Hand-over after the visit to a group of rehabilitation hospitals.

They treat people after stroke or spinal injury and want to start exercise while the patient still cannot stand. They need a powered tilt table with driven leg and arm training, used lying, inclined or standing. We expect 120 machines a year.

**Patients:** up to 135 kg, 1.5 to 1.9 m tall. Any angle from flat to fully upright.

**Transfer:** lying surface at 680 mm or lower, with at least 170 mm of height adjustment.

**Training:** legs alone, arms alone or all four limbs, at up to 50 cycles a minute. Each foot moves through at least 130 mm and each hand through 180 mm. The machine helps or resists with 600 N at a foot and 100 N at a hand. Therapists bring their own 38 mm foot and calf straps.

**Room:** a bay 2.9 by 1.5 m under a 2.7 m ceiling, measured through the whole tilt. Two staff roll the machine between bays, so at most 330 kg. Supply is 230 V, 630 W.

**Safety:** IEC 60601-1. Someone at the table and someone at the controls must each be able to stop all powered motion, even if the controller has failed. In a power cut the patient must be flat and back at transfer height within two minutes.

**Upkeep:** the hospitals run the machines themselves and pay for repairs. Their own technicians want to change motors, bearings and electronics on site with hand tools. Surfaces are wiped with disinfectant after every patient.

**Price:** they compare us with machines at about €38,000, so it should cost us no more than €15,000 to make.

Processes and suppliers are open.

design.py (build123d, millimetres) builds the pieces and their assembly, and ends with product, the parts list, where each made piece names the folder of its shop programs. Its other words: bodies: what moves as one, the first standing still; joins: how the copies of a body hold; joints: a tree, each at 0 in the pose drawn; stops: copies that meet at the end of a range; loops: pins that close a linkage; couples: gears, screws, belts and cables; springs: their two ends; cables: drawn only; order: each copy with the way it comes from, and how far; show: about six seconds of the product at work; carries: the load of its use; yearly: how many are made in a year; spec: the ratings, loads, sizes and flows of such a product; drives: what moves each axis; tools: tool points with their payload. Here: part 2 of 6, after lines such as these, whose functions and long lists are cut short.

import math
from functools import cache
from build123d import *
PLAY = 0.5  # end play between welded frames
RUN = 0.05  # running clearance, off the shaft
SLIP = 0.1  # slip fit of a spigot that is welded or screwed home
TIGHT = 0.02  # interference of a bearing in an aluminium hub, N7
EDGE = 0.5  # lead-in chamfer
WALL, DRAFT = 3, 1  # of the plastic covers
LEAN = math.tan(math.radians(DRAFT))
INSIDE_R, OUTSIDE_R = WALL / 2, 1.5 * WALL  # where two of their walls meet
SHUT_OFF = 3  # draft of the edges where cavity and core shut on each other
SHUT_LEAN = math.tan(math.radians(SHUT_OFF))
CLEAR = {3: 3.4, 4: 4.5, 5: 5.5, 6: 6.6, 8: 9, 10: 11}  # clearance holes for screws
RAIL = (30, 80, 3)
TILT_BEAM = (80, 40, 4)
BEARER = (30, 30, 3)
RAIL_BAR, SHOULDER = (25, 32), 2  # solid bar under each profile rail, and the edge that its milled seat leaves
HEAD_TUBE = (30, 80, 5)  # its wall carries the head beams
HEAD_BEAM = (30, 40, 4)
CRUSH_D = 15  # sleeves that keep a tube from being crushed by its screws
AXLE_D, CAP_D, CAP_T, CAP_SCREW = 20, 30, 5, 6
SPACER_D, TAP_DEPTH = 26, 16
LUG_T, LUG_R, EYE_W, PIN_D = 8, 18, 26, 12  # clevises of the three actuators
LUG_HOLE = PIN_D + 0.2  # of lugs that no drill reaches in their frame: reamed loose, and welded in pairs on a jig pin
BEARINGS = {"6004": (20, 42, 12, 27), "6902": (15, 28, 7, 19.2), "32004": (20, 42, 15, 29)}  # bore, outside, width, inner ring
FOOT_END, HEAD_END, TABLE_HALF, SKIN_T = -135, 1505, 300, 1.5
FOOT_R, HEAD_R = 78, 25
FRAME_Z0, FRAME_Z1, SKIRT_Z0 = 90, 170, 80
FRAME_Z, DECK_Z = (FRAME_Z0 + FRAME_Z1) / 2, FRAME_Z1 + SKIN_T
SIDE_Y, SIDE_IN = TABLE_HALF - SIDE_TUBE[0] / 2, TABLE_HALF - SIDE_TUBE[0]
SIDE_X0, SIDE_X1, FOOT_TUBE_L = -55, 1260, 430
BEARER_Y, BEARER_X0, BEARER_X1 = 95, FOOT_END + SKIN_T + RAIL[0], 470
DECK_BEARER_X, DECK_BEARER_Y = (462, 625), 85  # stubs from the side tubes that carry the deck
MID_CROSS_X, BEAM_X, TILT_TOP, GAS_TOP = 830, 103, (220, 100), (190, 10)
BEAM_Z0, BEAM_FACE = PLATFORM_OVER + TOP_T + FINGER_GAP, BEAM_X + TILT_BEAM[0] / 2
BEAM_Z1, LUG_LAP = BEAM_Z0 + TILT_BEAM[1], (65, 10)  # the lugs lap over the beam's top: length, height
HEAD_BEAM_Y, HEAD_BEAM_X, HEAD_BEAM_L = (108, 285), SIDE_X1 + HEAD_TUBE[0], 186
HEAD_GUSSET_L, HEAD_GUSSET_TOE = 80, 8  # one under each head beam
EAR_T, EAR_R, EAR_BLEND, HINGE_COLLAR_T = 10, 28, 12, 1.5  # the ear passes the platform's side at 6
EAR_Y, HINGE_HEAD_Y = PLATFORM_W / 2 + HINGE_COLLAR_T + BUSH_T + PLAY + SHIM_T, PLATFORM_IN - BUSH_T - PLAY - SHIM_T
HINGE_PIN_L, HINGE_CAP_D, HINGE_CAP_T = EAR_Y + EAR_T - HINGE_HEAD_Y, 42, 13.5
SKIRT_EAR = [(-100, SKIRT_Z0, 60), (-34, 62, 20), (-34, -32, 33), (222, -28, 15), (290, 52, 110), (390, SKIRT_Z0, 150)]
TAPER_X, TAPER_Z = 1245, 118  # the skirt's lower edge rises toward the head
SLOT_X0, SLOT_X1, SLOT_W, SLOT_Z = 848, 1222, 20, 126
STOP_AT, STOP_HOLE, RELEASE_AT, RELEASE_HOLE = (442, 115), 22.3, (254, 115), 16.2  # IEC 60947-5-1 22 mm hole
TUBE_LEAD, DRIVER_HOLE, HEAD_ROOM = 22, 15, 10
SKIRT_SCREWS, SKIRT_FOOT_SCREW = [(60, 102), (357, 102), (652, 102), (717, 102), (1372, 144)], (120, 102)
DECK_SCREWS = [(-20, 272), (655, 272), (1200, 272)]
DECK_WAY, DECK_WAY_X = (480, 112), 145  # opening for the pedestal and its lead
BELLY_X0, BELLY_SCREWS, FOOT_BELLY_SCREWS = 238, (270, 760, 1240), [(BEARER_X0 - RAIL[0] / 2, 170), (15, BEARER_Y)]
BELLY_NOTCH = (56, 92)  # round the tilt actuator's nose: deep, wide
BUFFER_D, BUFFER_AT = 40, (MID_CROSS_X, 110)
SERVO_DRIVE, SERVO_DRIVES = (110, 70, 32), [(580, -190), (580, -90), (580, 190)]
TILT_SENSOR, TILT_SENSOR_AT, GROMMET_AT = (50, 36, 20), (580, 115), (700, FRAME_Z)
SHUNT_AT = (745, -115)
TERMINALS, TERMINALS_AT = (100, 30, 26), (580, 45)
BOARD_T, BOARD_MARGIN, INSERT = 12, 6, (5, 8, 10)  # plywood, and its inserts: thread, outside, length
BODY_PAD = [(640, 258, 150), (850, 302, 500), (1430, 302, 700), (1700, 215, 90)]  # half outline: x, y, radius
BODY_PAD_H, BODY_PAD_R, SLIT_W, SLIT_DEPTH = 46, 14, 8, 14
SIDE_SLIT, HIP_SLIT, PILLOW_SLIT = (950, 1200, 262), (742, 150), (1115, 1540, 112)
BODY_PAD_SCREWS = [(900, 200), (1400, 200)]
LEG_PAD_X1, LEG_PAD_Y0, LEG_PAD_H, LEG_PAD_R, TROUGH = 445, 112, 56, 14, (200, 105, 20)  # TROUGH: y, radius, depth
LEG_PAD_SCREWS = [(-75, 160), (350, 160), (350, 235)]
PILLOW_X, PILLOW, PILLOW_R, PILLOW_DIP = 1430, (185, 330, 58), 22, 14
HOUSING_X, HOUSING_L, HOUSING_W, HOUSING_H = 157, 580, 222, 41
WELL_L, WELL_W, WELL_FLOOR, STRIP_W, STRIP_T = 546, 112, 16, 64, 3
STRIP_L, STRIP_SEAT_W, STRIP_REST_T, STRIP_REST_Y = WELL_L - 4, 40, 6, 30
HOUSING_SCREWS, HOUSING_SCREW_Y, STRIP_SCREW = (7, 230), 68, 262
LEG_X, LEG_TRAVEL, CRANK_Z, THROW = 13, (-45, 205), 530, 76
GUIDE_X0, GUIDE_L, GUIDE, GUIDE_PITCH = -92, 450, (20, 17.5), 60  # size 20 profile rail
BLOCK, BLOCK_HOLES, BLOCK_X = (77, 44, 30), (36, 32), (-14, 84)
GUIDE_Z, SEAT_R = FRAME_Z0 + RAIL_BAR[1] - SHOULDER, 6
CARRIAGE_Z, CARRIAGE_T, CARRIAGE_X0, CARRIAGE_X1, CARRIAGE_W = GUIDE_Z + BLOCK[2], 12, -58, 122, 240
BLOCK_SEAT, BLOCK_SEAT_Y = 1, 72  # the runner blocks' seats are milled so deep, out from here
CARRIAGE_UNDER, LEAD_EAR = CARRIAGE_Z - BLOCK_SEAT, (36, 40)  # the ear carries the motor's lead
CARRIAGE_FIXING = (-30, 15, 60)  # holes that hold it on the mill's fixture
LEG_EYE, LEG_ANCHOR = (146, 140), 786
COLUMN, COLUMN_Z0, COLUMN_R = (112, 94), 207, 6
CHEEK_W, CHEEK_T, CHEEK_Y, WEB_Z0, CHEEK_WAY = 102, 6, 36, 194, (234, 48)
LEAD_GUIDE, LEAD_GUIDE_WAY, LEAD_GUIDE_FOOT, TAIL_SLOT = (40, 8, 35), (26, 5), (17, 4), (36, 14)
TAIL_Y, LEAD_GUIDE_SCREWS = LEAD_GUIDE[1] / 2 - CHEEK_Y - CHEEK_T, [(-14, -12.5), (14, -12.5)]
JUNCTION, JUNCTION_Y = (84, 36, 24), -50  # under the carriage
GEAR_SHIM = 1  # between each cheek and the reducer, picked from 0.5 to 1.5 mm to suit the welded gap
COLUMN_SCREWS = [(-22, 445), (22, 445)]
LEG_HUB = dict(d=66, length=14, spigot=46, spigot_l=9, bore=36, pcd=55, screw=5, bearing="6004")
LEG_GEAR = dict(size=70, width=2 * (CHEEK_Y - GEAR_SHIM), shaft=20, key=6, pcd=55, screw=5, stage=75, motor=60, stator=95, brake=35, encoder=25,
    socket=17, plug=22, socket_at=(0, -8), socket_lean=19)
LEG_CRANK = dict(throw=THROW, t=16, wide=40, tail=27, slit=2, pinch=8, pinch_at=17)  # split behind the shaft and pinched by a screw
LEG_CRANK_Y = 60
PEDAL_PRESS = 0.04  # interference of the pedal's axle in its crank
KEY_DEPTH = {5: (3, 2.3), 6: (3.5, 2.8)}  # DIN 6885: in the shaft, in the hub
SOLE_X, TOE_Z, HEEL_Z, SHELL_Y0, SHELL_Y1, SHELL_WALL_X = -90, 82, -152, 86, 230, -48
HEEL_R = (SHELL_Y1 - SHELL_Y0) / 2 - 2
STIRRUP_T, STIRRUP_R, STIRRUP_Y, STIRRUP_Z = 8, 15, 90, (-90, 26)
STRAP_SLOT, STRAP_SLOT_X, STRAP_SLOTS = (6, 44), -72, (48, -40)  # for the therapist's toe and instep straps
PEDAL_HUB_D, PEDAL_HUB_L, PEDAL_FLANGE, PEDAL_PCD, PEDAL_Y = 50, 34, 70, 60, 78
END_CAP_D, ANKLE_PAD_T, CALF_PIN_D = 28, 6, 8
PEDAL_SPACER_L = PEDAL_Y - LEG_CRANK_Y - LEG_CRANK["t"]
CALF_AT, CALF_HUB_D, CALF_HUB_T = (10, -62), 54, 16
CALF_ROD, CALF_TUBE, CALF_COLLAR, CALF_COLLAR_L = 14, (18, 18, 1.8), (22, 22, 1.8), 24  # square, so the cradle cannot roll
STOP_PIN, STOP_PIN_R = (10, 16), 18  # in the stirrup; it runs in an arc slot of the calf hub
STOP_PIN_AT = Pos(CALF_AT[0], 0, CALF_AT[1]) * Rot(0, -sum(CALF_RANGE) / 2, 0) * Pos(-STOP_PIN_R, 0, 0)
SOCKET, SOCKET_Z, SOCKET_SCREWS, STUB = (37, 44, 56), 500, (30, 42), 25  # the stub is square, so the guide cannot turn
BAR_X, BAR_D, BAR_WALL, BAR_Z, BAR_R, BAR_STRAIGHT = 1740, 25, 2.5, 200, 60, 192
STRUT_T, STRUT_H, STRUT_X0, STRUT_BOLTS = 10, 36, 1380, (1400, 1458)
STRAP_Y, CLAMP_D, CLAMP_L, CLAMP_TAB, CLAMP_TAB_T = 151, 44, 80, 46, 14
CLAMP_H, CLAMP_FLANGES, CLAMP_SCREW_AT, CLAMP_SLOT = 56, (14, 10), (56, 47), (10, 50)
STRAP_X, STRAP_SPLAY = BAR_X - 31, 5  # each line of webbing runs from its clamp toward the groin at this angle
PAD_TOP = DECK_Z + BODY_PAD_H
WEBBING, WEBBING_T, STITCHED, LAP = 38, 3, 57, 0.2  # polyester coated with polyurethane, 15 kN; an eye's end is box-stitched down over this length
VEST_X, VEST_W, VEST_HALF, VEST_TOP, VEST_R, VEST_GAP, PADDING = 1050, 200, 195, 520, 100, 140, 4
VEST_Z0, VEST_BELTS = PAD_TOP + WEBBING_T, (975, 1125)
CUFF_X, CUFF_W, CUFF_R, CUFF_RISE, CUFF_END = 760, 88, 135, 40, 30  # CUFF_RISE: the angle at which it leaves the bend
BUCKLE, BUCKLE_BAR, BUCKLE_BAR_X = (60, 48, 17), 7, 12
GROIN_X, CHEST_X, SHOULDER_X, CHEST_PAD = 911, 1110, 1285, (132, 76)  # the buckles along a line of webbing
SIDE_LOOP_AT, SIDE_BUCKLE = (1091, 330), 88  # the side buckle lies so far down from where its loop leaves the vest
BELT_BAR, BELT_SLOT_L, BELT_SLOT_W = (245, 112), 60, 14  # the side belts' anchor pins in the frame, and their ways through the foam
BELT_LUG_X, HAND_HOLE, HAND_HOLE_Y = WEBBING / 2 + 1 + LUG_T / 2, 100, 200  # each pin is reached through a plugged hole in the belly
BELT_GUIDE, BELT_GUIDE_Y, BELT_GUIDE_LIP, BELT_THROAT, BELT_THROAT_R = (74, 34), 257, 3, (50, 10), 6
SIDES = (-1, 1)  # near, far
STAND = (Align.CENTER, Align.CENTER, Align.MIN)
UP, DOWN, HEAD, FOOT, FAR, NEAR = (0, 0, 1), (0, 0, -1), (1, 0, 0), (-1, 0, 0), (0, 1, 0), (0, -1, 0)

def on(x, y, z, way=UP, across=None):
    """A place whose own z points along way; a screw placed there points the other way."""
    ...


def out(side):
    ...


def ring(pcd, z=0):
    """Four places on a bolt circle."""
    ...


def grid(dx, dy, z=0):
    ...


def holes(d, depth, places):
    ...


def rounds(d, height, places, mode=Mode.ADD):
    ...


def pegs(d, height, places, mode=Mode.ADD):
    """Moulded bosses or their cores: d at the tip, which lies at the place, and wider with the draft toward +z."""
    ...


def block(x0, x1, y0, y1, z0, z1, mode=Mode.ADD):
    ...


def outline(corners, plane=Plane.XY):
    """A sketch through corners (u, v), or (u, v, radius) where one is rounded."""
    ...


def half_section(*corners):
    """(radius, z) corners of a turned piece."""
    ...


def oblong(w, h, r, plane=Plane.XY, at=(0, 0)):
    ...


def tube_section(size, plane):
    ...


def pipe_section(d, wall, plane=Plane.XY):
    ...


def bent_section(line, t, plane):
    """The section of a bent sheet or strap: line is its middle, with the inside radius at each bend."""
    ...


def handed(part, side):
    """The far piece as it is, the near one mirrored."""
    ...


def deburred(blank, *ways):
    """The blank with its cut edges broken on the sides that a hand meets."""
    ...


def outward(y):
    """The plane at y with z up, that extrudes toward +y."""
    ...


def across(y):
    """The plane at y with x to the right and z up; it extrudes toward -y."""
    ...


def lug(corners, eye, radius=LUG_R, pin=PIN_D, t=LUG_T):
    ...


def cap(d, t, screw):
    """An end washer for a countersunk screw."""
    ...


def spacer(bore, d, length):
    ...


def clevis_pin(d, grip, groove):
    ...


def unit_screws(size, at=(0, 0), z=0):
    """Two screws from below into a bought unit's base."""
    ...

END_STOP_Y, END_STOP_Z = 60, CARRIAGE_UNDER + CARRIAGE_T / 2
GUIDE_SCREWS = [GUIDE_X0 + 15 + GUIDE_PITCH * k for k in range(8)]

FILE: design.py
def make_bearer():
    """y = 0 is the middle of the rail and z = 0 its seat; the rail is pushed against the shoulder."""
    wide, high = RAIL_BAR
    edge, under = GUIDE[0] / 2, SHOULDER - high
    with BuildPart() as bar:
        block(BEARER_X0, BEARER_X1, -edge, wide - edge, under, SHOULDER)
        extrude(oblong(GUIDE_L + 2 * SEAT_R, 2 * GUIDE[0], SEAT_R, at=(GUIDE_X0 + GUIDE_L / 2, -edge)), SHOULDER, mode=Mode.SUBTRACT)
        block(BEAM_FACE - TILT_BEAM[0] - PLAY, BEAM_FACE + PLAY, -wide, wide, under, BEAM_Z1 - GUIDE_Z, Mode.SUBTRACT)  # the tilt beam is welded in here
        holes(5, 12, [on(x, 0, 0) for x in GUIDE_SCREWS])
        holes(4, 12, [on(FOOT_BELLY_SCREWS[1][0], 0, under, DOWN)])
    return bar.part


BELT_GRIP = 2 * BELT_LUG_X + LUG_T + 0.3


def make_belt_bar():
    """Pushed through its lugs and the side belt's ready-sewn eye, and kept by an E-clip."""
    return clevis_pin(PIN_D, BELT_GRIP, 9)


def make_belt_lug():
    """Stands on the side tube's inner face, which is x = 0."""
    y, z = BELT_BAR
    return lug([(0, z - 14), (0, z + 26)], (y - SIDE_IN, z), 15, LUG_HOLE)


def make_deck_bearer():
    with BuildPart() as tube:
        extrude(tube_section(BEARER, Plane.XZ), (SIDE_IN - DECK_BEARER_Y) / 2, both=True)
    return tube.part


HEAD_BEAM_Z = FRAME_Z1 - HEAD_BEAM[1] / 2


def head_beam(bore, tapped=()):
    with BuildPart() as tube:
        extrude(tube_section(HEAD_BEAM, Plane.YZ), HEAD_BEAM_L)
        holes(bore, HEAD_BEAM[0], [on(x - HEAD_BEAM_X, HEAD_BEAM[0] / 2, 0, FAR) for x in STRUT_BOLTS])
        for x, z in tapped:
            holes(4, HEAD_BEAM[0], [on(x - HEAD_BEAM_X, HEAD_BEAM[0] / 2, z - HEAD_BEAM_Z, FAR)])
    return tube.part


def make_strut_beam():
    return head_beam(CRUSH_D + SLIP)


def make_skirt_beam():
    """The strut's screws and their driver pass through it."""
    return head_beam(DRIVER_HOLE, SKIRT_SCREWS[-1:])


def make_head_gusset():
    """Hangs under a head beam, which is z = 0, and leads its moment down to the head tube's stiff lower corner; the weld runs round both toes."""
    deep, toe = HEAD_TUBE[1] - 2 * HEAD_TUBE[2] - HEAD_BEAM[1], HEAD_GUSSET_TOE
    with BuildPart() as gusset:
        extrude(outline([(0, 0), (0, -deep), (toe, -deep, 5), (HEAD_GUSSET_L, -toe, 5), (HEAD_GUSSET_L, 0)], Plane.XZ), LUG_T / 2, both=True)
    return gusset.part


def make_ear():
    """Its stem stands square to the level platform, so the two make no shears; its head closes the tilt beam's end."""
    with BuildPart() as ear:
        extrude(outline([(EAR_R, 0), (EAR_R, BEAM_Z0, EAR_BLEND), (BEAM_FACE + 2, BEAM_Z0, 5), (BEAM_FACE + 2, FRAME_Z0), (SIDE_X0, FRAME_Z0), (-EAR_R, BEAM_Z0, EAR_BLEND),
            (-EAR_R, 0)], Plane.XZ), EAR_T / 2, both=True)
        rounds(2 * EAR_R, EAR_T, [on(0, -EAR_T / 2, 0, FAR)])
        holes(AXLE_D, EAR_T, [on(0, EAR_T / 2, 0, FAR)])
    return ear.part


ROUND_BEAM = [(BEAM_FACE - LUG_LAP[0], BEAM_Z1 + LUG_LAP[1]), (BEAM_FACE - LUG_LAP[0], BEAM_Z1), (BEAM_FACE, BEAM_Z1), (BEAM_FACE, BEAM_Z0 + 4)]


def make_tilt_lug():
    return lug(ROUND_BEAM, TILT_TOP, pin=LUG_HOLE)


def make_gas_top_lug():
    return lug([(BEAM_FACE + 24, BEAM_Z1 + LUG_LAP[1]), *ROUND_BEAM], GAS_TOP, pin=LUG_HOLE)


def make_anchor_lug():
    face = MID_CROSS_X - RAIL[0] / 2
    return lug([(face, LEG_EYE[1] - 20), (face, LEG_EYE[1] + 20)], (LEG_ANCHOR, LEG_EYE[1]), 14, LUG_HOLE)


END_STOP_L = LEG_X + LEG_TRAVEL[0] + CARRIAGE_X0 - BEARER_X0
HEAD_STOP_X = LEG_X + LEG_TRAVEL[1] + CARRIAGE_X1 + END_STOP_L


def make_stop_plate():
    """Stands on the inner face of the far bearer and carries the carriage's upper buffer."""
    face = BEARER_Y - GUIDE[0] / 2
    with BuildPart() as plate:
        extrude(outline([(END_STOP_Y - 14, FRAME_Z0 + 4, 3), (face, FRAME_Z0 + 4), (face, GUIDE_Z), (END_STOP_Y + 10, GUIDE_Z, 2), (END_STOP_Y + 10, END_STOP_Z + 10, 3),
            (END_STOP_Y - 14, END_STOP_Z + 10, 3)], Plane.YZ), LUG_T)
        holes(5, LUG_T, [on(0, END_STOP_Y, END_STOP_Z, FOOT)])
    return plate.part


# ---------------------------------------------------------------- table covers
STRUT_Y = HEAD_BEAM_Y[0] - HEAD_BEAM[0] / 2 - STRUT_T / 2


def skirt_blank(side):
    """One half of the shell's wall, from the middle of the foot end to the head bar's strut."""
    x0, x1, y = FOOT_END + SKIN_T / 2, HEAD_END - SKIN_T / 2, TABLE_HALF + SKIN_T / 2
    face = TABLE_HALF + SKIN_T
    ear_x0, corner = FOOT_END + SKIN_T + FOOT_R, HEAD_END - SKIN_T - HEAD_R
    with BuildPart() as skirt:
        extrude(bent_section([(x0, 0.1), (x0, y, FOOT_R), (x1, y, HEAD_R), (x1, STRUT_Y + STRUT_T / 2 + 1)], SKIN_T, Plane.XY.offset(-40)), DECK_Z + 40)
        edge = [(FOOT_END - 1, SKIRT_Z0), (ear_x0 + 2, SKIRT_Z0, 15), *SKIRT_EAR[1:], (TAPER_X, SKIRT_Z0, 200), (corner - 2, TAPER_Z, 15), (HEAD_END + 1, TAPER_Z)]
        extrude(outline([*edge, (HEAD_END + 1, DECK_Z), (FOOT_END - 1, DECK_Z)], across(face + 1)), face + 1, mode=Mode.INTERSECT)
        extrude(oblong(SLOT_X1 - SLOT_X0 + 1, SLOT_W + 1, (SLOT_W + 1) / 2, across(face), ((SLOT_X0 + SLOT_X1) / 2, SLOT_Z)), SKIN_T, mode=Mode.SUBTRACT)
        holes(CLEAR[4], SKIN_T, [on(x, face, z, FAR) for x, z in SKIRT_SCREWS] + [on(FOOT_END, *SKIRT_FOOT_SCREW, FOOT)])
        holes(HINGE_CAP_D + 2, SKIN_T, [on(0, face, 0, FAR)])
        holes(STOP_HOLE, SKIN_T, [on(STOP_AT[0], face, STOP_AT[1], FAR)])
        if side < 0:
            holes(RELEASE_HOLE, SKIN_T, [on(RELEASE_AT[0], face, RELEASE_AT[1], FAR)])
    return handed(skirt.part, side)


def make_near_skirt():
    return deburred(skirt_blank(-1), NEAR, FAR)


def make_far_skirt():
    return deburred(skirt_blank(1), NEAR, FAR)


def mirrored(places):
    return [(x, s * y) for s in SIDES for x, y in places]


HOUSING_HOLES = [(HOUSING_X + e * x, s * HOUSING_SCREW_Y) for e in SIDES for x in HOUSING_SCREWS for s in SIDES]
BELT_SLOTS = mirrored([(SIDE_LOOP_AT[0], SIDE_SLIT[2] + (SLIT_W - BELT_SLOT_W) / 2)])
BELT_GUIDES, HAND_HOLES = (mirrored([(SIDE_LOOP_AT[0], y)]) for y in (BELT_GUIDE_Y, HAND_HOLE_Y))
PAD_HOLES = mirrored(LEG_PAD_SCREWS) + mirrored(BODY_PAD_SCREWS)


def belt_slots():
    """The side belts pass here from their guides to the body pad's slits"""
    with BuildSketch() as slots:
        with Locations(*BELT_SLOTS):
            SlotOverall(BELT_SLOT_L, BELT_SLOT_W)
    return slots.sketch


def guide_slots(shrink=0):
    """The seats of the belt guides."""
    with BuildSketch() as slots:
        with Locations(*BELT_GUIDES):
            SlotOverall(*[size - 2 * shrink for size in BELT_GUIDE])
    return slots.sketch


def make_belt_guide():
    """Lies in the body board and reaches through the deck, so that the belt runs over its rounded throat only"""
    (length, wide), lip, (way_l, way_w) = BELT_GUIDE, 2 * BELT_GUIDE_LIP, BELT_THROAT
    with BuildPart() as guide:
        extrude(oblong(length, wide, wide / 2), BOARD_T)
        extrude(oblong(length - lip, wide - lip, (wide - lip) / 2), 2 * SLIP - SKIN_T)
        extrude(oblong(way_l, way_w, way_w / 2), BOARD_T, both=True, mode=Mode.SUBTRACT)
        ends = guide.faces().sort_by(Axis.Z)
        fillet([edge for face in (ends[0], ends[-1]) for edge in face.inner_wires()[0].edges()], BELT_THROAT_R)
    return guide.part


def deck_blank():
    x0, x1, y = FOOT_END + SKIN_T + 0.3, HEAD_END - SKIN_T - 0.3, TABLE_HALF - 0.3
    with BuildPart() as deck:
        extrude(outline([(x0, -y, FOOT_R), (x1, -y, HEAD_R), (x1, y, HEAD_R), (x0, y, FOOT_R)]), SKIN_T)
        extrude(oblong(*DECK_WAY, 5, at=(DECK_WAY_X, 0)), SKIN_T, mode=Mode.SUBTRACT)
        extrude(guide_slots(BELT_GUIDE_LIP - PLAY / 2), SKIN_T, mode=Mode.SUBTRACT)
        rounds(CLEAR[4], SKIN_T, mirrored(DECK_SCREWS) + HOUSING_HOLES, Mode.SUBTRACT)
        rounds(CLEAR[5], SKIN_T, PAD_HOLES, Mode.SUBTRACT)
    return deck.part


def make_deck():
    return deburred(deck_blank(), UP, DOWN)


BELLY_UNITS = [(SERVO_DRIVE, at) for at in SERVO_DRIVES] + [(SERVO_DRIVE, SHUNT_AT), (TILT_SENSOR, TILT_SENSOR_AT), (TERMINALS, TERMINALS_AT)]


def belly_blank():
    """Its underside is z = 0; it follows the skirt's taper at the head end."""
    knee, end, half = HEAD_BEAM_X + 6, HEAD_END - SKIN_T - HEAD_R, TABLE_HALF - 1
    with BuildPart() as belly:
        extrude(bent_section([(BELLY_X0, SKIN_T / 2), (knee, SKIN_T / 2, SKIN_T), (end, TAPER_Z - FRAME_Z0 + 4)], SKIN_T, Plane.XZ), half, both=True)
        rounds(CLEAR[4], SKIN_T, mirrored([(x, SIDE_Y) for x in BELLY_SCREWS]), Mode.SUBTRACT)
        rounds(CLEAR[6], SKIN_T, mirrored([BUFFER_AT]), Mode.SUBTRACT)
        rounds(HAND_HOLE, SKIN_T, HAND_HOLES, Mode.SUBTRACT)
        extrude(oblong(2 * BELLY_NOTCH[0], BELLY_NOTCH[1], 20, at=(BELLY_X0, 0)), SKIN_T, mode=Mode.SUBTRACT)
        holes(CLEAR[4], SKIN_T, [p for size, at in BELLY_UNITS for p in unit_screws(size, at)])
    return belly.part


def make_belly():
    return deburred(belly_blank(), DOWN)


def make_foot_belly():
    x0, x1, y = FOOT_END + SKIN_T + 1, BEAM_X - TILT_BEAM[0] / 2 - 8, EAR_Y - 8
    with BuildPart() as belly:
        extrude(outline([(x0, -y, FOOT_R), (x1, -y, 3), (x1, y, 3), (x0, y, FOOT_R)]), SKIN_T)
        rounds(CLEAR[4], SKIN_T, mirrored(FOOT_BELLY_SCREWS), Mode.SUBTRACT)
    return belly.part


def housing_body(shrink):
    with BuildPart() as body:
        extrude(oblong(HOUSING_L - 2 * shrink, HOUSING_W - 2 * shrink, 6 - shrink), HOUSING_H - shrink, taper=DRAFT)
        fillet(body.edges().group_by(Axis.Z)[-1], OUTSIDE_R - shrink)
    return body.part


def housing_well(grow):
    with BuildPart() as well:
        extrude(oblong(WELL_L + 2 * grow, WELL_W + 2 * grow, 3 + grow, Plane((0, 0, HOUSING_H + 1), x_dir=HEAD, z_dir=DOWN)), HOUSING_H + 1 - WELL_FLOOR + grow,
            taper=DRAFT)
        fillet(well.edges().group_by(Axis.Z)[0], INSIDE_R + grow)
    return well.part


def housing_room():
    with BuildPart() as room:
        add(housing_body(WALL))
        add(housing_well(WALL), mode=Mode.SUBTRACT)
        fillet(room.faces().sort_by(Axis.Z)[-1].inner_wires()[0].edges(), INSIDE_R)
    return room.part


def beyond_seam(side):
    """What lies past the seam on one side of the slot. The two sides lean opposite ways, so that two like pieces meet all the way down"""
    top = PLAY / 2
    corners = [(top - side * HOUSING_H * SHUT_LEAN, 0), (top, HOUSING_H), (-HOUSING_L, HOUSING_H), (-HOUSING_L, 0)]
    with BuildPart() as beyond:
        extrude(outline(corners, Plane.XZ), HOUSING_W, dir=out(side))
    return beyond.part


def make_slot_housing():
    """One end of the raised frame round the pedestal's slot; x = 0 is the seam between the two"""
    bosses = mirrored([(x, HOUSING_SCREW_Y) for x in HOUSING_SCREWS])
    half, end = CHEEK_Y + CHEEK_T + 1.5, STRIP_L / 2 + PLAY
    opening = [(-WALL, half, 0), (end, half, 3), (end, STRIP_SEAT_W / 2, 3), (STRIP_SCREW - 8, STRIP_SEAT_W / 2, 3)]  # it leaves a tongue for the strip's screw
    with BuildPart() as housing:
        add(housing_body(0))
        add([housing_room(), housing_well(0)], mode=Mode.SUBTRACT)
        fillet(housing.faces().sort_by(Axis.Z)[-1].inner_wires()[0].edges(), OUTSIDE_R)
        extrude(outline([(x, -y, r) for x, y, r in opening] + opening[::-1]), WELL_FLOOR, mode=Mode.SUBTRACT)
        pegs(7.5, HOUSING_H - WALL, bosses)
        with Locations(*bosses):
            Cone(1.75, 1.4, HOUSING_H - WALL, align=STAND, mode=Mode.SUBTRACT)
        pegs(7.5, WELL_FLOOR - WALL - 2, [(STRIP_SCREW, 0, 2)])
        holes(3.3, WELL_FLOOR, [(STRIP_SCREW, 0, WELL_FLOOR)])
        add([beyond_seam(s) for s in SIDES], mode=Mode.SUBTRACT)
    return housing.part


def make_slot_strip():
    """A channel whose legs stand on the deck, over the foot tube at one end and the two rests at the other"""
    y, z = (STRIP_W - STRIP_T) / 2, STRIP_T / 2
    with BuildPart() as strip:
        extrude(bent_section([(-y, -WELL_FLOOR), (-y, z, STRIP_T), (y, z, STRIP_T), (y, -WELL_FLOOR)], STRIP_T, Plane.YZ), STRIP_L / 2, both=True)
        rounds(CLEAR[4], STRIP_T, [(s * STRIP_SCREW, 0) for s in SIDES], Mode.SUBTRACT)
    return strip.part


def make_strip_rest():
    """A bracket on the bearer tie; it carries the deck under the slot strip's leg"""
    tip, root, seat = DECK_WAY_X + DECK_WAY[0] / 2, BEARER_X1 + BEARER[0], FRAME_Z0 + BEARER[1]
    with BuildPart() as rest:
        extrude(outline([(tip, FRAME_Z1, 2), (tip, FRAME_Z1 - 10, 3), (BEARER_X1 - 10, seat - 24, 3), (BEARER_X1, seat - 24), (BEARER_X1, seat), (root - 6, seat),
            (root - 6, FRAME_Z1, 10)], Plane.XZ), STRIP_REST_T / 2, both=True)
    return rest.part


# ---------------------------------------------------------------- pads
def inset(sketch, margin):
    with BuildSketch() as smaller:
        add(sketch)
        offset(amount=-margin)
    return smaller.sketch


def body_outline():
    return outline([(x, -y, r) for x, y, r in BODY_PAD] + BODY_PAD[::-1])


def leg_outline():
    return outline([(FOOT_END, LEG_PAD_Y0, 16), (LEG_PAD_X1, LEG_PAD_Y0, 16), (LEG_PAD_X1, TABLE_HALF, 30), (FOOT_END, TABLE_HALF, FOOT_R)])


def make_body_pad():
    """Self-skinned foam; the board lies in its underside."""
    top = Plane.XY.offset(BODY_PAD_H)
    with BuildPart() as pad:
        extrude(body_outline(), BODY_PAD_H)
        fillet(pad.edges().group_by(Axis.Z)[-1], BODY_PAD_R)
        extrude(inset(body_outline(), BOARD_MARGIN), BOARD_T, mode=Mode.SUBTRACT)
        with BuildSketch(top):
            for x0, x1, y in (SIDE_SLIT, PILLOW_SLIT):
                with Locations(*mirrored([((x0 + x1) / 2, y)])):
                    SlotOverall(x1 - x0, SLIT_W)
            with Locations((HIP_SLIT[0], 0)):
                SlotOverall(2 * HIP_SLIT[1], SLIT_W, rotation=90)
            with Locations(*mirrored([(PILLOW_SLIT[0] - 14, PILLOW_SLIT[2])])):
                SlotOverall(44, SLIT_W, rotation=90)
        extrude(amount=-SLIT_DEPTH, mode=Mode.SUBTRACT)
        extrude(belt_slots(), BODY_PAD_H - SLIT_DEPTH, mode=Mode.SUBTRACT)
    return pad.part


def pad_board(sketch, screws, heads):
    with BuildPart() as board:
        extrude(inset(sketch, BOARD_MARGIN), BOARD_T)
        rounds(INSERT[1], BOARD_T, screws, Mode.SUBTRACT)
        rounds(HEAD_ROOM, BOARD_T, heads, Mode.SUBTRACT)  # room for the deck's screw heads
    return board.part


def make_body_board():
    with BuildPart() as board:
        add(pad_board(body_outline(), mirrored(BODY_PAD_SCREWS), mirrored(DECK_SCREWS[2:])))
        extrude(guide_slots(), BOARD_T, mode=Mode.SUBTRACT)
    return board.part


def make_leg_board():
    return pad_board(leg_outline(), LEG_PAD_SCREWS, DECK_SCREWS[:1])


def make_leg_pad(side):
    y, radius, depth = TROUGH
    with BuildPart() as pad:
        extrude(leg_outline(), LEG_PAD_H)
        fillet(pad.edges().group_by(Axis.Z)[-1], LEG_PAD_R)
        rounds(2 * radius, LEG_PAD_X1 - FOOT_END + 2, [on(FOOT_END - 1, y, LEG_PAD_H - depth + radius, HEAD, UP)], Mode.SUBTRACT)
        extrude(inset(leg_outline(), BOARD_MARGIN), BOARD_T, mode=Mode.SUBTRACT)
    return handed(pad.part, side)


def make_near_leg_pad():
    return make_leg_pad(-1)


def make_far_leg_pad():
    return make_leg_pad(1)


def make_pillow():
    length, wide, high = PILLOW
    radius = 320
    with BuildPart() as pillow:
        extrude(oblong(length, wide, 60), high)
        fillet(pillow.edges().group_by(Axis.Z)[-1], PILLOW_R)
        rounds(2 * radius, length + 2, [on(-length / 2 - 1, 0, high - PILLOW_DIP + radius, HEAD, UP)], Mode.SUBTRACT)
        for s in SIDES:  # two ribs are pushed into the pad's slits
            extrude(oblong(120, SLIT_W + 3, (SLIT_W + 3) / 2, at=(0, s * PILLOW_SLIT[2])), 2 - SLIT_DEPTH)
    return pillow.part


# ---------------------------------------------------------------- head bar and harness
def make_head_bar_half():
    with BuildPart() as bar:
        with BuildLine(Plane.YZ) as path:
            Line((0, 0), (BAR_STRAIGHT, 0))
            ThreePointArc((BAR_STRAIGHT, 0), (BAR_STRAIGHT + BAR_R, BAR_R), (BAR_STRAIGHT, 2 * BAR_R))
            Line((BAR_STRAIGHT, 2 * BAR_R), (0, 2 * BAR_R))
        sweep(pipe_section(BAR_D, BAR_WALL, Plane.XZ), path.line)
    return bar.part


def head_strut_blank():
    z0, z1, knee = HEAD_BEAM_Z - STRUT_H / 2, HEAD_BEAM_Z + STRUT_H / 2, BAR_X - 34
    with BuildPart() as strut:
        extrude(outline([(STRUT_X0, z0, 5), (BAR_X + 17, z0, 30), (BAR_X + 17, BAR_Z), (BAR_X - 17, BAR_Z), (knee, z1, 10), (STRUT_X0, z1, 5)], Plane.XZ), STRUT_T / 2,
            both=True)
        holes(BAR_D, STRUT_T, [on(BAR_X, STRUT_T / 2, BAR_Z, FAR)])
        holes(8, STRUT_T, [on(x, STRUT_T / 2, HEAD_BEAM_Z, FAR) for x in STRUT_BOLTS])
    return strut.part


def make_head_strut():
    return deburred(head_strut_blank(), NEAR, FAR)


CLAMP_SCREWS = [on(CLAMP_FLANGES[1], 0, 0, HEAD) * p for p in grid(*CLAMP_SCREW_AT)]


def clamp_half(way):
    """An extruded half of the sleeve round the head bar, which runs along y; the half toward the foot has the strap's tab."""
    flange = CLAMP_FLANGES[way > 0]
    with BuildPart() as half:
        with BuildSketch(Plane.XZ):
            Circle(CLAMP_D / 2)
            RectangleRounded(2 * flange, CLAMP_H, 1)
            if way < 0:
                RectangleRounded(2 * CLAMP_TAB, CLAMP_TAB_T, 5)
            Circle(BAR_D / 2 + 0.15, mode=Mode.SUBTRACT)
            split(bisect_by=Plane.YZ, keep=Keep.TOP if way > 0 else Keep.BOTTOM)
        extrude(amount=CLAMP_L / 2, both=True)
    return half.part


def make_strap_clamp():
    """It only guides the strap, whose eye goes round the lower bar."""
    with BuildPart() as clamp:
        add(clamp_half(-1))
        with BuildSketch():
            with Locations((STRAP_X - BAR_X, 0)):
                SlotOverall(*CLAMP_SLOT[::-1], rotation=90)
        extrude(amount=CLAMP_TAB_T / 2, both=True, mode=Mode.SUBTRACT)
        holes(4, sum(CLAMP_FLANGES), CLAMP_SCREWS)
    return clamp.part


def make_clamp_back():
    with BuildPart() as back:
        add(clamp_half(1))
        holes(CLEAR[4], CLAMP_FLANGES[1], CLAMP_SCREWS)
        holes(6, CLAMP_D / 2, [on(CLAMP_D / 2, 0, 0, HEAD)])
    return back.part


def band(line, t, width, plane):
    with BuildPart() as strap:
        extrude(bent_section(line, t, plane), width / 2, both=True)
    return strap.part


def heading(angle):
    return Vector(math.cos(math.radians(angle)), math.sin(math.radians(angle)))


def turned_back(at, angle, side, bar=BUCKLE_BAR, tail=None, stitched=STITCHED):
    """The end of a strap's line that runs at this angle and turns round a bar, on its left (side 1) or right; at lies abreast of the bar.
    tail: (back, off, radius) corners of a free end; without one the end is stitched down as an eye."""
    high, flat = bar + WEBBING_T, WEBBING_T + LAP
    closed = high + 2.5
    corners = [(-high / 2, 0, bar / 2 - LAP), (-high / 2, high, bar / 2 - LAP)]
    corners += tail or [(high / 5 + 1, high, bar / 2), (closed, flat, bar), (closed + stitched, flat)]
    return [(*tuple(Vector(at) - heading(angle) * back + heading(angle + 90) * (side * off))[:2], *radius) for back, off, *radius in corners]


def abreast(centre, start, side, bar):
    """Where a strap's line from start meets this bar, and its angle."""
    line = Vector(centre) - Vector(start)
    angle = math.degrees(math.atan2(line.Y, line.X) - side * math.asin((bar + WEBBING_T) / 2 / line.length))
    return Vector(centre) - heading(angle + 90) * (side * (bar + WEBBING_T) / 2), angle


def eye_round(centre, start, side, bar):
    """The end of a strap's line that runs from start to an eye round this bar."""
    return turned_back(*abreast(centre, start, side, bar), side, bar)


TAIL_Z, STRAP_Z = BUCKLE_BAR + WEBBING_T, VEST_TOP + WEBBING_T / 2


def buckled(x, way, tail=None, z=STRAP_Z):
    """A strap's end in the buckle at x; way 1: the strap runs toward +x to reach it."""
    return turned_back((x - way * BUCKLE_BAR_X, z), 90 - 90 * way, way, tail=tail)


def webbing(line, plane=Plane.XZ):
    return band(line, WEBBING_T, WEBBING, plane)


def make_vest():
    """Padding between two faces of polyurethane-coated nylon duck. It is open in front, where its edges close only as far as the belts are drawn."""
    z0, z1, y = VEST_Z0 + PADDING / 2, VEST_TOP - PADDING / 2, VEST_HALF
    return band([(-VEST_GAP / 2, z1), (-y, z1, VEST_R), (-y, z0, 15), (y, z0, 15), (y, z1, VEST_R), (VEST_GAP / 2, z1)], PADDING, VEST_W, Plane.YZ)


VEST_BELT_Z = VEST_TOP - PADDING - WEBBING_T


def make_vest_belt():
    """Goes right round inside the vest and is stitched to it only behind, so it draws up to any chest."""
    z0, z1, y, r = VEST_Z0 + PADDING + WEBBING_T / 2, VEST_BELT_Z + WEBBING_T / 2, VEST_HALF - (PADDING + WEBBING_T) / 2, VEST_R - WEBBING_T
    ring_of = [(-y, z1, r), (-y, z0, 15 - WEBBING_T), (y, z0, 15 - WEBBING_T), (y, z1, r)]
    eye = turned_back((BUCKLE_BAR_X, z1), 180, -1, stitched=WEBBING)
    return webbing(buckled(0, 1, [(26, TAIL_Z, 20), (50, 30, 60), (110, 34)], z1)[::-1] + ring_of + eye, Plane.YZ)


def groin_line(radius, t):
    """From under the thigh round the groin, with this inside radius."""
    middle = radius + t / 2
    leg = middle / math.tan(math.radians(CUFF_RISE / 2))
    knee = Vector(CUFF_X - leg, PAD_TOP + PADDING + CUFF_R - middle)
    tip = knee + heading(CUFF_RISE) * (leg + CUFF_END)
    return [(CUFF_X + CUFF_END, knee.Y), (knee.X, knee.Y, radius), (tip.X, tip.Y)]


def make_cuff():
    return band(groin_line(CUFF_R, PADDING), PADDING, CUFF_W, Plane.XZ)


def make_cuff_lining():
    return band(groin_line(CUFF_R - WEBBING_T - PADDING, PADDING), PADDING, CUFF_W, Plane.XZ)


def make_cuff_strap():
    """One length from the vest's back, through the cuff, to the groin buckle."""
    (_, z), knee, tip = groin_line(CUFF_R - WEBBING_T, WEBBING_T)
    back, rise = PAD_TOP + WEBBING_T / 2, Vector(tip) + heading(CUFF_RISE) * ((STRAP_Z - tip[1]) / heading(CUFF_RISE).Y)
    line = [(VEST_BELTS[1] + WEBBING / 2, back), (CUFF_X + 140, back, 100), (CUFF_X + 70, z, 100), knee, (rise.X, STRAP_Z, 60)]
    return webbing(line + buckled(GROIN_X, 1, [(60, TAIL_Z, 120), (150, 4 + TAIL_Z)]))


def linking(x0, x1):
    """A strap with an eye in each of two buckles."""
    return webbing(buckled(x0, -1)[::-1] + buckled(x1, 1))

def make_chest_strap():
    return linking(GROIN_X, CHEST_X)


def make_link_strap():
    return linking(CHEST_X, SHOULDER_X)


def make_chest_pad():
    with BuildPart() as pad:
        extrude(oblong(*CHEST_PAD, 20), PADDING)
    return pad.part


UNDER_CLAMP = (STRAP_X, BAR_Z + 2 * BAR_R - 20)
SHOULDER_EYE = ((BAR_X, BAR_Z), UNDER_CLAMP, 1, BAR_D + WEBBING * math.tan(math.radians(STRAP_SPLAY)))


def make_shoulder_strap():
    """A plain length with no stitching: from its buckle down through the clamp's slot, round the lower bar and back through a slide."""
    line = [(1460, STRAP_Z, 400), (1635, 438, 180), (STRAP_X, 355, 45), (*UNDER_CLAMP, 30)]
    return webbing(buckled(SHOULDER_X, -1, [(30, TAIL_Z, 40), (115, 31, 200), (210, 11)])[::-1] + line + eye_round(*SHOULDER_EYE))


SIDE_KNEES = Vector(VEST_HALF + (PADDING + WEBBING_T) / 2, SIDE_LOOP_AT[1]), Vector(SIDE_SLIT[2], PAD_TOP + 3)
SIDE_ANGLE = math.degrees(math.atan2(*tuple(SIDE_KNEES[1] - SIDE_KNEES[0])[1::-1]))


def side_run(down):
    """So far down the belt's run from the vest to the pad."""
    return SIDE_KNEES[0] + heading(SIDE_ANGLE) * down


def make_side_loop():
    y, z, _ = SIDE_KNEES[0]
    return webbing([(y, z + 70), (y, z, 20)] + turned_back(side_run(SIDE_BUCKLE - BUCKLE_BAR_X), SIDE_ANGLE, 1), Plane.YZ)


def make_side_belt():
    """Holds the vest to the table: from the side buckle through pad and guide to a ready-sewn eye on the belt bar"""
    y, z, _ = SIDE_KNEES[1]
    end = turned_back(side_run(SIDE_BUCKLE + BUCKLE_BAR_X), SIDE_ANGLE + 180, -1, tail=[(24, TAIL_Z, 12), (48, 40)])
    return webbing(end[::-1] + [(y, z, 12)] + eye_round(BELT_BAR, (y, z), -1, PIN_D), Plane.YZ)


# ---------------------------------------------------------------- parts that the leg and arm drives share in kind
def bearing_hub(hub):
    """The flange stands on z = 0; the bearing goes in from the top against a shoulder."""
    _, outside, width, _ = BEARINGS[hub["bearing"]]
    r, top, bore, seat, spigot, low = hub["d"] / 2, hub["length"], hub["bore"] / 2, (outside - TIGHT) / 2, (hub["spigot"] - RUN) / 2, -hub["spigot_l"]
    with BuildPart() as housing:
        revolve(half_section((bore, low), (spigot - EDGE, low), (spigot, low + EDGE), (spigot, 0), (r, 0), (r, top - EDGE), (r - EDGE, top), (seat + EDGE, top),
            (seat, top - EDGE), (seat, top - width), (bore, top - width)))
        holes(CLEAR[hub["screw"]], top, ring(hub["pcd"], top))
    return housing.part


def crank_blank(size):
    """The shaft's pilot hole is on the z axis, the throw along x."""
    with BuildPart() as arm:
        with BuildSketch():
            Circle(size["hub"] / 2)
            with Locations((size["throw"] / 2, 0)):
                SlotCenterToCenter(size["throw"], size["tip"])
        extrude(amount=size["t"])
        rounds(size["flats"] - 0.5, size["t"], [(0, 0)], Mode.SUBTRACT)
        rounds(size["tap"], size["t"], [(size["throw"], 0)], Mode.SUBTRACT)
    return arm.part


def crank(size):
    with BuildPart() as arm:
        add(crank_blank(size))
        with BuildSketch():
            RegularPolygon(size["flats"] / 2, 6, major_radius=False)
        extrude(amount=size["t"], mode=Mode.SUBTRACT)
    return arm.part


def shaft_blank(d, z0, z1, tap, depth):
    """Turned, with a lead-in and a tapped hole at each end."""
    r, lead = d / 2, d / 10
    with BuildPart() as shaft:
        revolve(half_section((0, z0), (r - lead, z0), (r, z0 + lead), (r, z1 - lead), (r - lead, z1), (0, z1)))
        holes(tap, depth, [on(0, 0, z0, DOWN), on(0, 0, z1)])
    return shaft.part


def hexagon_waste(size, shoulder, way):
    """What is milled from a shaft along z to leave a crank's seat."""
    with BuildPart() as waste:
        with BuildSketch(Plane((0, 0, shoulder), x_dir=HEAD, z_dir=way)):
            Circle(size["hub"] / 2)
            RegularPolygon((size["flats"] - RUN) / 2, 6, major_radius=False, mode=Mode.SUBTRACT)
        extrude(amount=size["t"])
    return waste.part


def key_seat(z, length, key, d, side=1):
    """A DIN 6885 key seat in a shaft along z."""
    plane = Plane((side * (d / 2 - KEY_DEPTH[key][0]), 0, z), x_dir=UP, z_dir=(side, 0, 0))
    extrude(oblong(length, key, key / 2, plane), key, mode=Mode.SUBTRACT)


# ---------------------------------------------------------------- leg unit
BLOCK_SCREWS = [Pos(x, s * BEARER_Y, 0) * p for s in SIDES for x in BLOCK_X for p in grid(*BLOCK_HOLES)]
CHEEK_Z0, LEG_HUB_Y = CARRIAGE_UNDER + CARRIAGE_T, CHEEK_Y + CHEEK_T


def carriage_blank():
    half, ear = CARRIAGE_W / 2, CARRIAGE_X1 - LEAD_EAR[0]
    with BuildPart() as plate:
        extrude(outline([(CARRIAGE_X0, -half, 5), (ear, -half, 5), (ear, -half - LEAD_EAR[1], 5), (CARRIAGE_X1, -half - LEAD_EAR[1], 5), (CARRIAGE_X1, half, 5),
            (CARRIAGE_X0, half, 5)]), CARRIAGE_T)
        rounds(CLEAR[5], CARRIAGE_T, BLOCK_SCREWS, Mode.SUBTRACT)
        rounds(CLEAR[8], CARRIAGE_T, [(x, 0) for x in CARRIAGE_FIXING], Mode.SUBTRACT)
        extrude(oblong(*TAIL_SLOT, 4, at=(0, TAIL_Y)), CARRIAGE_T, mode=Mode.SUBTRACT)  # the tail's flat plug passes to the junction box
        rounds(4, CARRIAGE_T, [(x, TAIL_Y + y) for x, y in LEAD_GUIDE_SCREWS], Mode.SUBTRACT)
        holes(CLEAR[4], CARRIAGE_T, unit_screws(JUNCTION, (0, JUNCTION_Y)))
    return plate.part


def make_carriage_plate():
    with BuildPart() as plate:
        add(carriage_blank())
        for s in SIDES:
            block(CARRIAGE_X0, CARRIAGE_X1, s * BLOCK_SEAT_Y, s * CARRIAGE_W, 0, BLOCK_SEAT, Mode.SUBTRACT)
    return plate.part


def make_carriage_lug():
    x, z = CARRIAGE_X1, CARRIAGE_UNDER
    return lug([(x + 6, z + 5), (x, z + 5), (x, z), (x - 50, z), (x - 50, z - 13)], LEG_EYE, 14)


def make_cheek():
    """A side plate of the pedestal, about the crank axis."""
    with BuildPart() as cheek:
        with BuildSketch():
            Circle(CHEEK_W / 2)
            Rectangle(CHEEK_W, CRANK_Z - CHEEK_Z0, align=(Align.CENTER, Align.MAX))
        extrude(amount=CHEEK_T)
        rounds(LEG_HUB["spigot"], CHEEK_T, [(0, 0)], Mode.SUBTRACT)
        rounds(CLEAR[LEG_HUB["screw"]], CHEEK_T, ring(LEG_HUB["pcd"]), Mode.SUBTRACT)
        rounds(4, CHEEK_T, [(x, z - CRANK_Z) for x, z in COLUMN_SCREWS], Mode.SUBTRACT)
        top, wide = CHEEK_WAY
        extrude(oblong(wide, 2 * (top - CHEEK_Z0), 5, at=(0, CHEEK_Z0 - CRANK_Z)), CHEEK_T, mode=Mode.SUBTRACT)  # the lead guide stands here
    return cheek.part


def make_lead_guide():
    """A flat duct, captive on the motor's tail. It rides on the carriage, 2 clear of the slot strip and 1.5 of the housing, so no edge meets a core."""
    (length, wide, high), (reach_out, foot_t) = LEAD_GUIDE, LEAD_GUIDE_FOOT
    with BuildPart() as guide:
        extrude(oblong(length, wide, 3), high)
        block(-length / 2, length / 2, -reach_out, 0, 0, foot_t)
        extrude(oblong(*LEAD_GUIDE_WAY, 2), high, mode=Mode.SUBTRACT)
        rounds(CLEAR[4], foot_t, LEAD_GUIDE_SCREWS, Mode.SUBTRACT)
    return guide.part


def make_web():
    with BuildPart() as web:
        block(0, CHEEK_T, -CHEEK_Y, CHEEK_Y, WEB_Z0, CRANK_Z)
        holes(5, CHEEK_T, [on(0, 0, SOCKET_Z, FOOT) * p for p in grid(*SOCKET_SCREWS)])
    return web.part


def column_body(shrink):
    """The far half of the pedestal's outside, or of its room, which runs out at the bottom."""
    half, y = COLUMN[0] / 2 - shrink, COLUMN[1] / 2 - shrink
    with BuildPart() as body:
        with BuildSketch(outward(0)):
            with Locations((0, CRANK_Z)):
                Circle(half)
                Rectangle(2 * half, CRANK_Z - COLUMN_Z0 + shrink, align=(Align.CENTER, Align.MAX))
        extrude(amount=y, taper=DRAFT)
        fillet([e for e in body.edges() if e.center().Y > y - 1 and e.center().Z > COLUMN_Z0 + 5], COLUMN_R - shrink)
    return body.part


def column_notches():
    """Round the guide's socket at one edge and the blanking plate at the other."""
    deep = SOCKET[1] / 2 + PLAY
    high = SOCKET[2] + 2 * (PLAY + deep * SHUT_LEAN)
    return [extrude(oblong(20, high, 3, outward(0), (s * COLUMN[0] / 2, SOCKET_Z)), deep, taper=SHUT_OFF, mode=Mode.PRIVATE) for s in SIDES]


def below_column():
    """What lies under the cover's open end, which leans; that edge is down in the housing's well"""
    wide, deep = COLUMN
    with BuildPart() as below:
        extrude(outline([(0, 0), (deep, 0), (deep, COLUMN_Z0 + deep * SHUT_LEAN), (0, COLUMN_Z0)], Plane.YZ), wide, both=True)
    return below.part


def column_screws(y, sides=SIDES):
    return [on(x, s * y, z, out(s)) for s in sides for x, z in COLUMN_SCREWS]


def make_column_cover():
    y = COLUMN[1] / 2
    with BuildPart() as cover:
        add(column_body(0))
        add([column_body(WALL), *column_notches(), below_column()], mode=Mode.SUBTRACT)
        pegs(9, y - WALL - LEG_HUB_Y, column_screws(LEG_HUB_Y, [1]))
        holes(CLEAR[4], y, column_screws(y, [1]))
        holes(LEG_HUB["d"] + 1, WALL, [on(0, y, CRANK_Z, FAR)])
    return cover.part


BLANK_T = (COLUMN[0] - CHEEK_W) / 2


def make_blanking_plate():
    """Closes the covers' notch toward the patient"""
    with BuildPart() as plate:
        extrude(oblong(*SOCKET[1:], 2), BLANK_T)
        rounds(CLEAR[5], BLANK_T, grid(*SOCKET_SCREWS), Mode.SUBTRACT)
    return plate.part


def make_reducer_shim():
    with BuildPart() as shim:
        extrude(pipe_section(LEG_GEAR["size"], (LEG_GEAR["size"] - LEG_HUB["spigot"] - PLAY) / 2), GEAR_SHIM)
        rounds(CLEAR[LEG_HUB["screw"]], GEAR_SHIM, ring(LEG_HUB["pcd"]), Mode.SUBTRACT)
    return shim.part


def make_leg_hub():
    return bearing_hub(LEG_HUB)


LEG_SHAFT_HALF = LEG_CRANK_Y + LEG_CRANK["t"] + PLAY  # the caps sit on the shaft's ends, so no screw loads the bearings
LEG_KEY = (0, 40, LEG_GEAR["key"], LEG_GEAR["shaft"], 1)  # z, length, key, shaft, side
CRANK_KEYS = [(s * (LEG_CRANK_Y + LEG_CRANK["t"] / 2), LEG_CRANK["t"], LEG_GEAR["key"], LEG_GEAR["shaft"], -s) for s in SIDES]


def leg_shaft_blank():
    return shaft_blank(LEG_GEAR["shaft"], -LEG_SHAFT_HALF, LEG_SHAFT_HALF, CAP_SCREW, TAP_DEPTH)


def make_leg_shaft():
    with BuildPart() as shaft:
        add(leg_shaft_blank())
        key_seat(*LEG_KEY)
        for z, length, size, d, side in CRANK_KEYS:  # these run out at the ends
            key_seat(z + math.copysign(2, z), length + size + 4, size, d, side)
    return shaft.part


def make_leg_spacer():
    return spacer(LEG_GEAR["shaft"] + SLIP, SPACER_D, LEG_CRANK_Y - LEG_HUB_Y - LEG_HUB["length"])


def leg_crank_blank():
    """The shaft's bore is on the z axis, the throw along x."""
    size, half = LEG_CRANK, LEG_CRANK["wide"] / 2
    with BuildPart() as arm:
        extrude(outline([(-size["tail"], -half, 3), (THROW, -half), (THROW, half), (-size["tail"], half, 3)]), size["t"])
        rounds(size["wide"], size["t"], [(THROW, 0)])
        rounds(AXLE_D, size["t"], [(0, 0), (THROW, 0)], Mode.SUBTRACT)
        pinch = on(-size["pinch_at"], half, size["t"] / 2, FAR)
        holes(size["pinch"], size["wide"], [pinch])
        holes(CLEAR[size["pinch"]], half - size["slit"] / 2, [pinch])
    return arm.part


def make_leg_crank():
    size, key_w = LEG_CRANK, LEG_GEAR["key"]
    with BuildPart() as arm:
        add(leg_crank_blank())
        block(0, AXLE_D / 2 + KEY_DEPTH[key_w][1], -key_w / 2, key_w / 2, 0, size["t"], Mode.SUBTRACT)
        block(-size["tail"], 0, -size["slit"] / 2, size["slit"] / 2, 0, size["t"], Mode.SUBTRACT)
    return arm.part


# ---------------------------------------------------------------- pedal and calf support
def make_pedal_hub():
    """Two tapered roller bearings, back to back against a middle shoulder; the flange is at the top."""
    _, outside, width, _ = BEARINGS["32004"]
    r, seat, top, flange = PEDAL_HUB_D / 2, (outside - TIGHT) / 2, PEDAL_HUB_L, STIRRUP_Y + STIRRUP_T - PEDAL_Y
    with BuildPart() as hub:
        revolve(half_section((seat + EDGE, 0), (r - EDGE, 0), (r, EDGE), (r, flange), (PEDAL_FLANGE / 2, flange), (PEDAL_FLANGE / 2, top - EDGE),
            (PEDAL_FLANGE / 2 - EDGE, top), (seat + EDGE, top), (seat, top - EDGE), (seat, top - width), (seat - 2, top - width), (seat - 2, width), (seat, width),
            (seat, EDGE)))
        holes(CLEAR[5], top - flange, ring(PEDAL_PCD, top))
    return hub.part


PEDAL_AXLE_L = LEG_CRANK["t"] + PEDAL_SPACER_L + PEDAL_HUB_L - PLAY


def make_pedal_axle():
    """Solid, and pressed through the crank from inside; the head stands on z = 0."""
    r, seat, head, low = (AXLE_D - TIGHT) / 2, (AXLE_D + PEDAL_PRESS) / 2, SPACER_D / 2, -PEDAL_AXLE_L
    with BuildPart() as pin:
        revolve(half_section((0, low), (r - 1, low), (r, low + 1), (r, -LEG_CRANK["t"]), (seat, 1 - LEG_CRANK["t"]), (seat, 0), (head, 0), (head, 3 - EDGE),
            (head - EDGE, 3), (0, 3)))
        holes(CAP_SCREW, TAP_DEPTH, [on(0, 0, low, DOWN)])
    return pin.part


def make_end_cap():
    return cap(END_CAP_D, CAP_T, CAP_SCREW)


def make_pedal_spacer():
    return spacer(AXLE_D + SLIP, SPACER_D, PEDAL_SPACER_L)


def make_pedal_distance_ring():
    """Between the cones; it is picked to leave the bearings 0.02 to 0.05 of end play."""
    return spacer(AXLE_D + SLIP, SPACER_D, PEDAL_HUB_L - 2 * BEARINGS["32004"][2])


def make_ankle_pad():
    """Covers the hub's flange and stands above its screws"""
    with BuildPart() as pad:
        extrude(pipe_section(PEDAL_FLANGE + 4, (PEDAL_FLANGE + 2 - END_CAP_D) / 2), ANKLE_PAD_T)
        rounds(9, ANKLE_PAD_T, ring(PEDAL_PCD), Mode.SUBTRACT)
    return pad.part


STIRRUP_X = SOLE_X + WALL


def make_stirrup(side):
    t, y1, (z0, z1) = STIRRUP_T, SHELL_Y1 - WALL - 4, STIRRUP_Z
    x, y = STIRRUP_X + t / 2, STIRRUP_Y + t / 2
    corner, window = STIRRUP_R + t + 4, STRAP_SLOT[1] / 2 + 1
    sole_y0, side_x0 = STIRRUP_Y + corner, STIRRUP_X + corner
    with BuildPart() as stirrup:
        extrude(bent_section([(x, sole_y0), (x, y, STIRRUP_R), (side_x0, y)], t, Plane.XY.offset(z0)), z1 - z0)
        extrude(outline([(sole_y0, HEEL_Z + 18, 30), (y1, HEEL_Z + 18, 52), (y1, TOE_Z - 4, 10), (sole_y0, TOE_Z - 4, 10)], Plane.YZ.offset(STIRRUP_X)), t)
        extrude(outline([(side_x0, z0), (36, z0, 20), (36, 36, 34), (-30, 36, 30), (side_x0, z1)], across(STIRRUP_Y + t)), t)
        block(STIRRUP_X, side_x0 - 3, STIRRUP_Y, sole_y0 - 3, STRAP_SLOTS[1] - window, STRAP_SLOTS[1] + window, Mode.SUBTRACT)  # the instep strap passes the bend
        face = on(0, STIRRUP_Y + t, 0, FAR)
        holes(PEDAL_HUB_D + 0.3, t, [face])
        holes(5, t, [face * p for p in ring(PEDAL_PCD)])
        holes(6, t, [Pos(CALF_AT[0], 0, CALF_AT[1]) * face])
        holes(STOP_PIN[0], t, [STOP_PIN_AT * face])
    return handed(stirrup.part, side)


def make_near_stirrup():
    return make_stirrup(-1)


def make_far_stirrup():
    return make_stirrup(1)


SHELL_TOP = 28


def shell_body(shrink):
    """The foot shell's outside, or its room, before its rim is shaped."""
    grow = (SHELL_TOP - SOLE_X) * LEAN - shrink
    y0, y1, z0, z1 = SHELL_Y0 - grow, SHELL_Y1 + grow, HEEL_Z - grow, TOE_Z + 12 + shrink
    with BuildPart() as body:
        extrude(outline([(-y1, z1), (-y1, z0, HEEL_R + grow), (-y0, z0, HEEL_R + grow), (-y0, z1)], Plane((SHELL_TOP, 0, 0), x_dir=NEAR, z_dir=FOOT)),
            SHELL_TOP - SOLE_X - shrink, taper=DRAFT)
        fillet([e for e in body.edges().group_by(Axis.X)[0] if e.center().Z < TOE_Z], 6 - shrink)
    return body.part


def shell_rim():
    """What lies above the rim: the heel cup falls outward, and the walls fall to the toe."""
    top, far = SHELL_TOP + 1, 2 * SHELL_Y1
    with BuildPart() as above:
        extrude(outline([(top, SHELL_Y0 + WALL + 1), (SHELL_WALL_X, SHELL_Y0 + 62, 40), (SHELL_WALL_X, far), (top, far)]), far, both=True)
        extrude(outline([(SOLE_X, far), (SOLE_X, TOE_Z), (SOLE_X + WALL, TOE_Z), (SHELL_WALL_X - 14, TOE_Z - 1), (SHELL_WALL_X - 2, 22, 14), (-30, -27, 20),
            (top - 5, -32, 6), (top, -48), (top, far)], across(far)), far)
    return above.part


def shell_windows():
    """Strap slots through both walls, and the hole for the calf pivot's tip."""
    with BuildSketch(Plane.XZ) as windows:
        with Locations(*[(STRAP_SLOT_X, z) for z in STRAP_SLOTS]):
            RectangleRounded(*STRAP_SLOT, 2.5)
        with Locations(CALF_AT):
            Circle(3.5)
    return windows.sketch


def make_foot_shell(side):
    with BuildPart() as shell:
        add(shell_body(0))
        add([shell_body(WALL), shell_rim()], mode=Mode.SUBTRACT)
        extrude(shell_windows(), -2 * SHELL_Y1, mode=Mode.SUBTRACT)
    return handed(shell.part, side)


def make_near_foot_shell():
    return make_foot_shell(-1)


def make_far_foot_shell():
    return make_foot_shell(1)


INSOLE_W, INSOLE_T = 106, 5


def make_insole():
    with BuildPart() as insole:
        extrude(outline([(-INSOLE_W / 2, HEEL_Z + 20, 50), (INSOLE_W / 2, HEEL_Z + 20, 50), (INSOLE_W / 2, TOE_Z + 6, 20), (-INSOLE_W / 2, TOE_Z + 6, 20)], Plane.YZ),
            INSOLE_T)
    return insole.part


CALF_HUB_L, CALF_SLOT_W = CALF_HUB_T - 0.2, CALF_ROD + SLIP
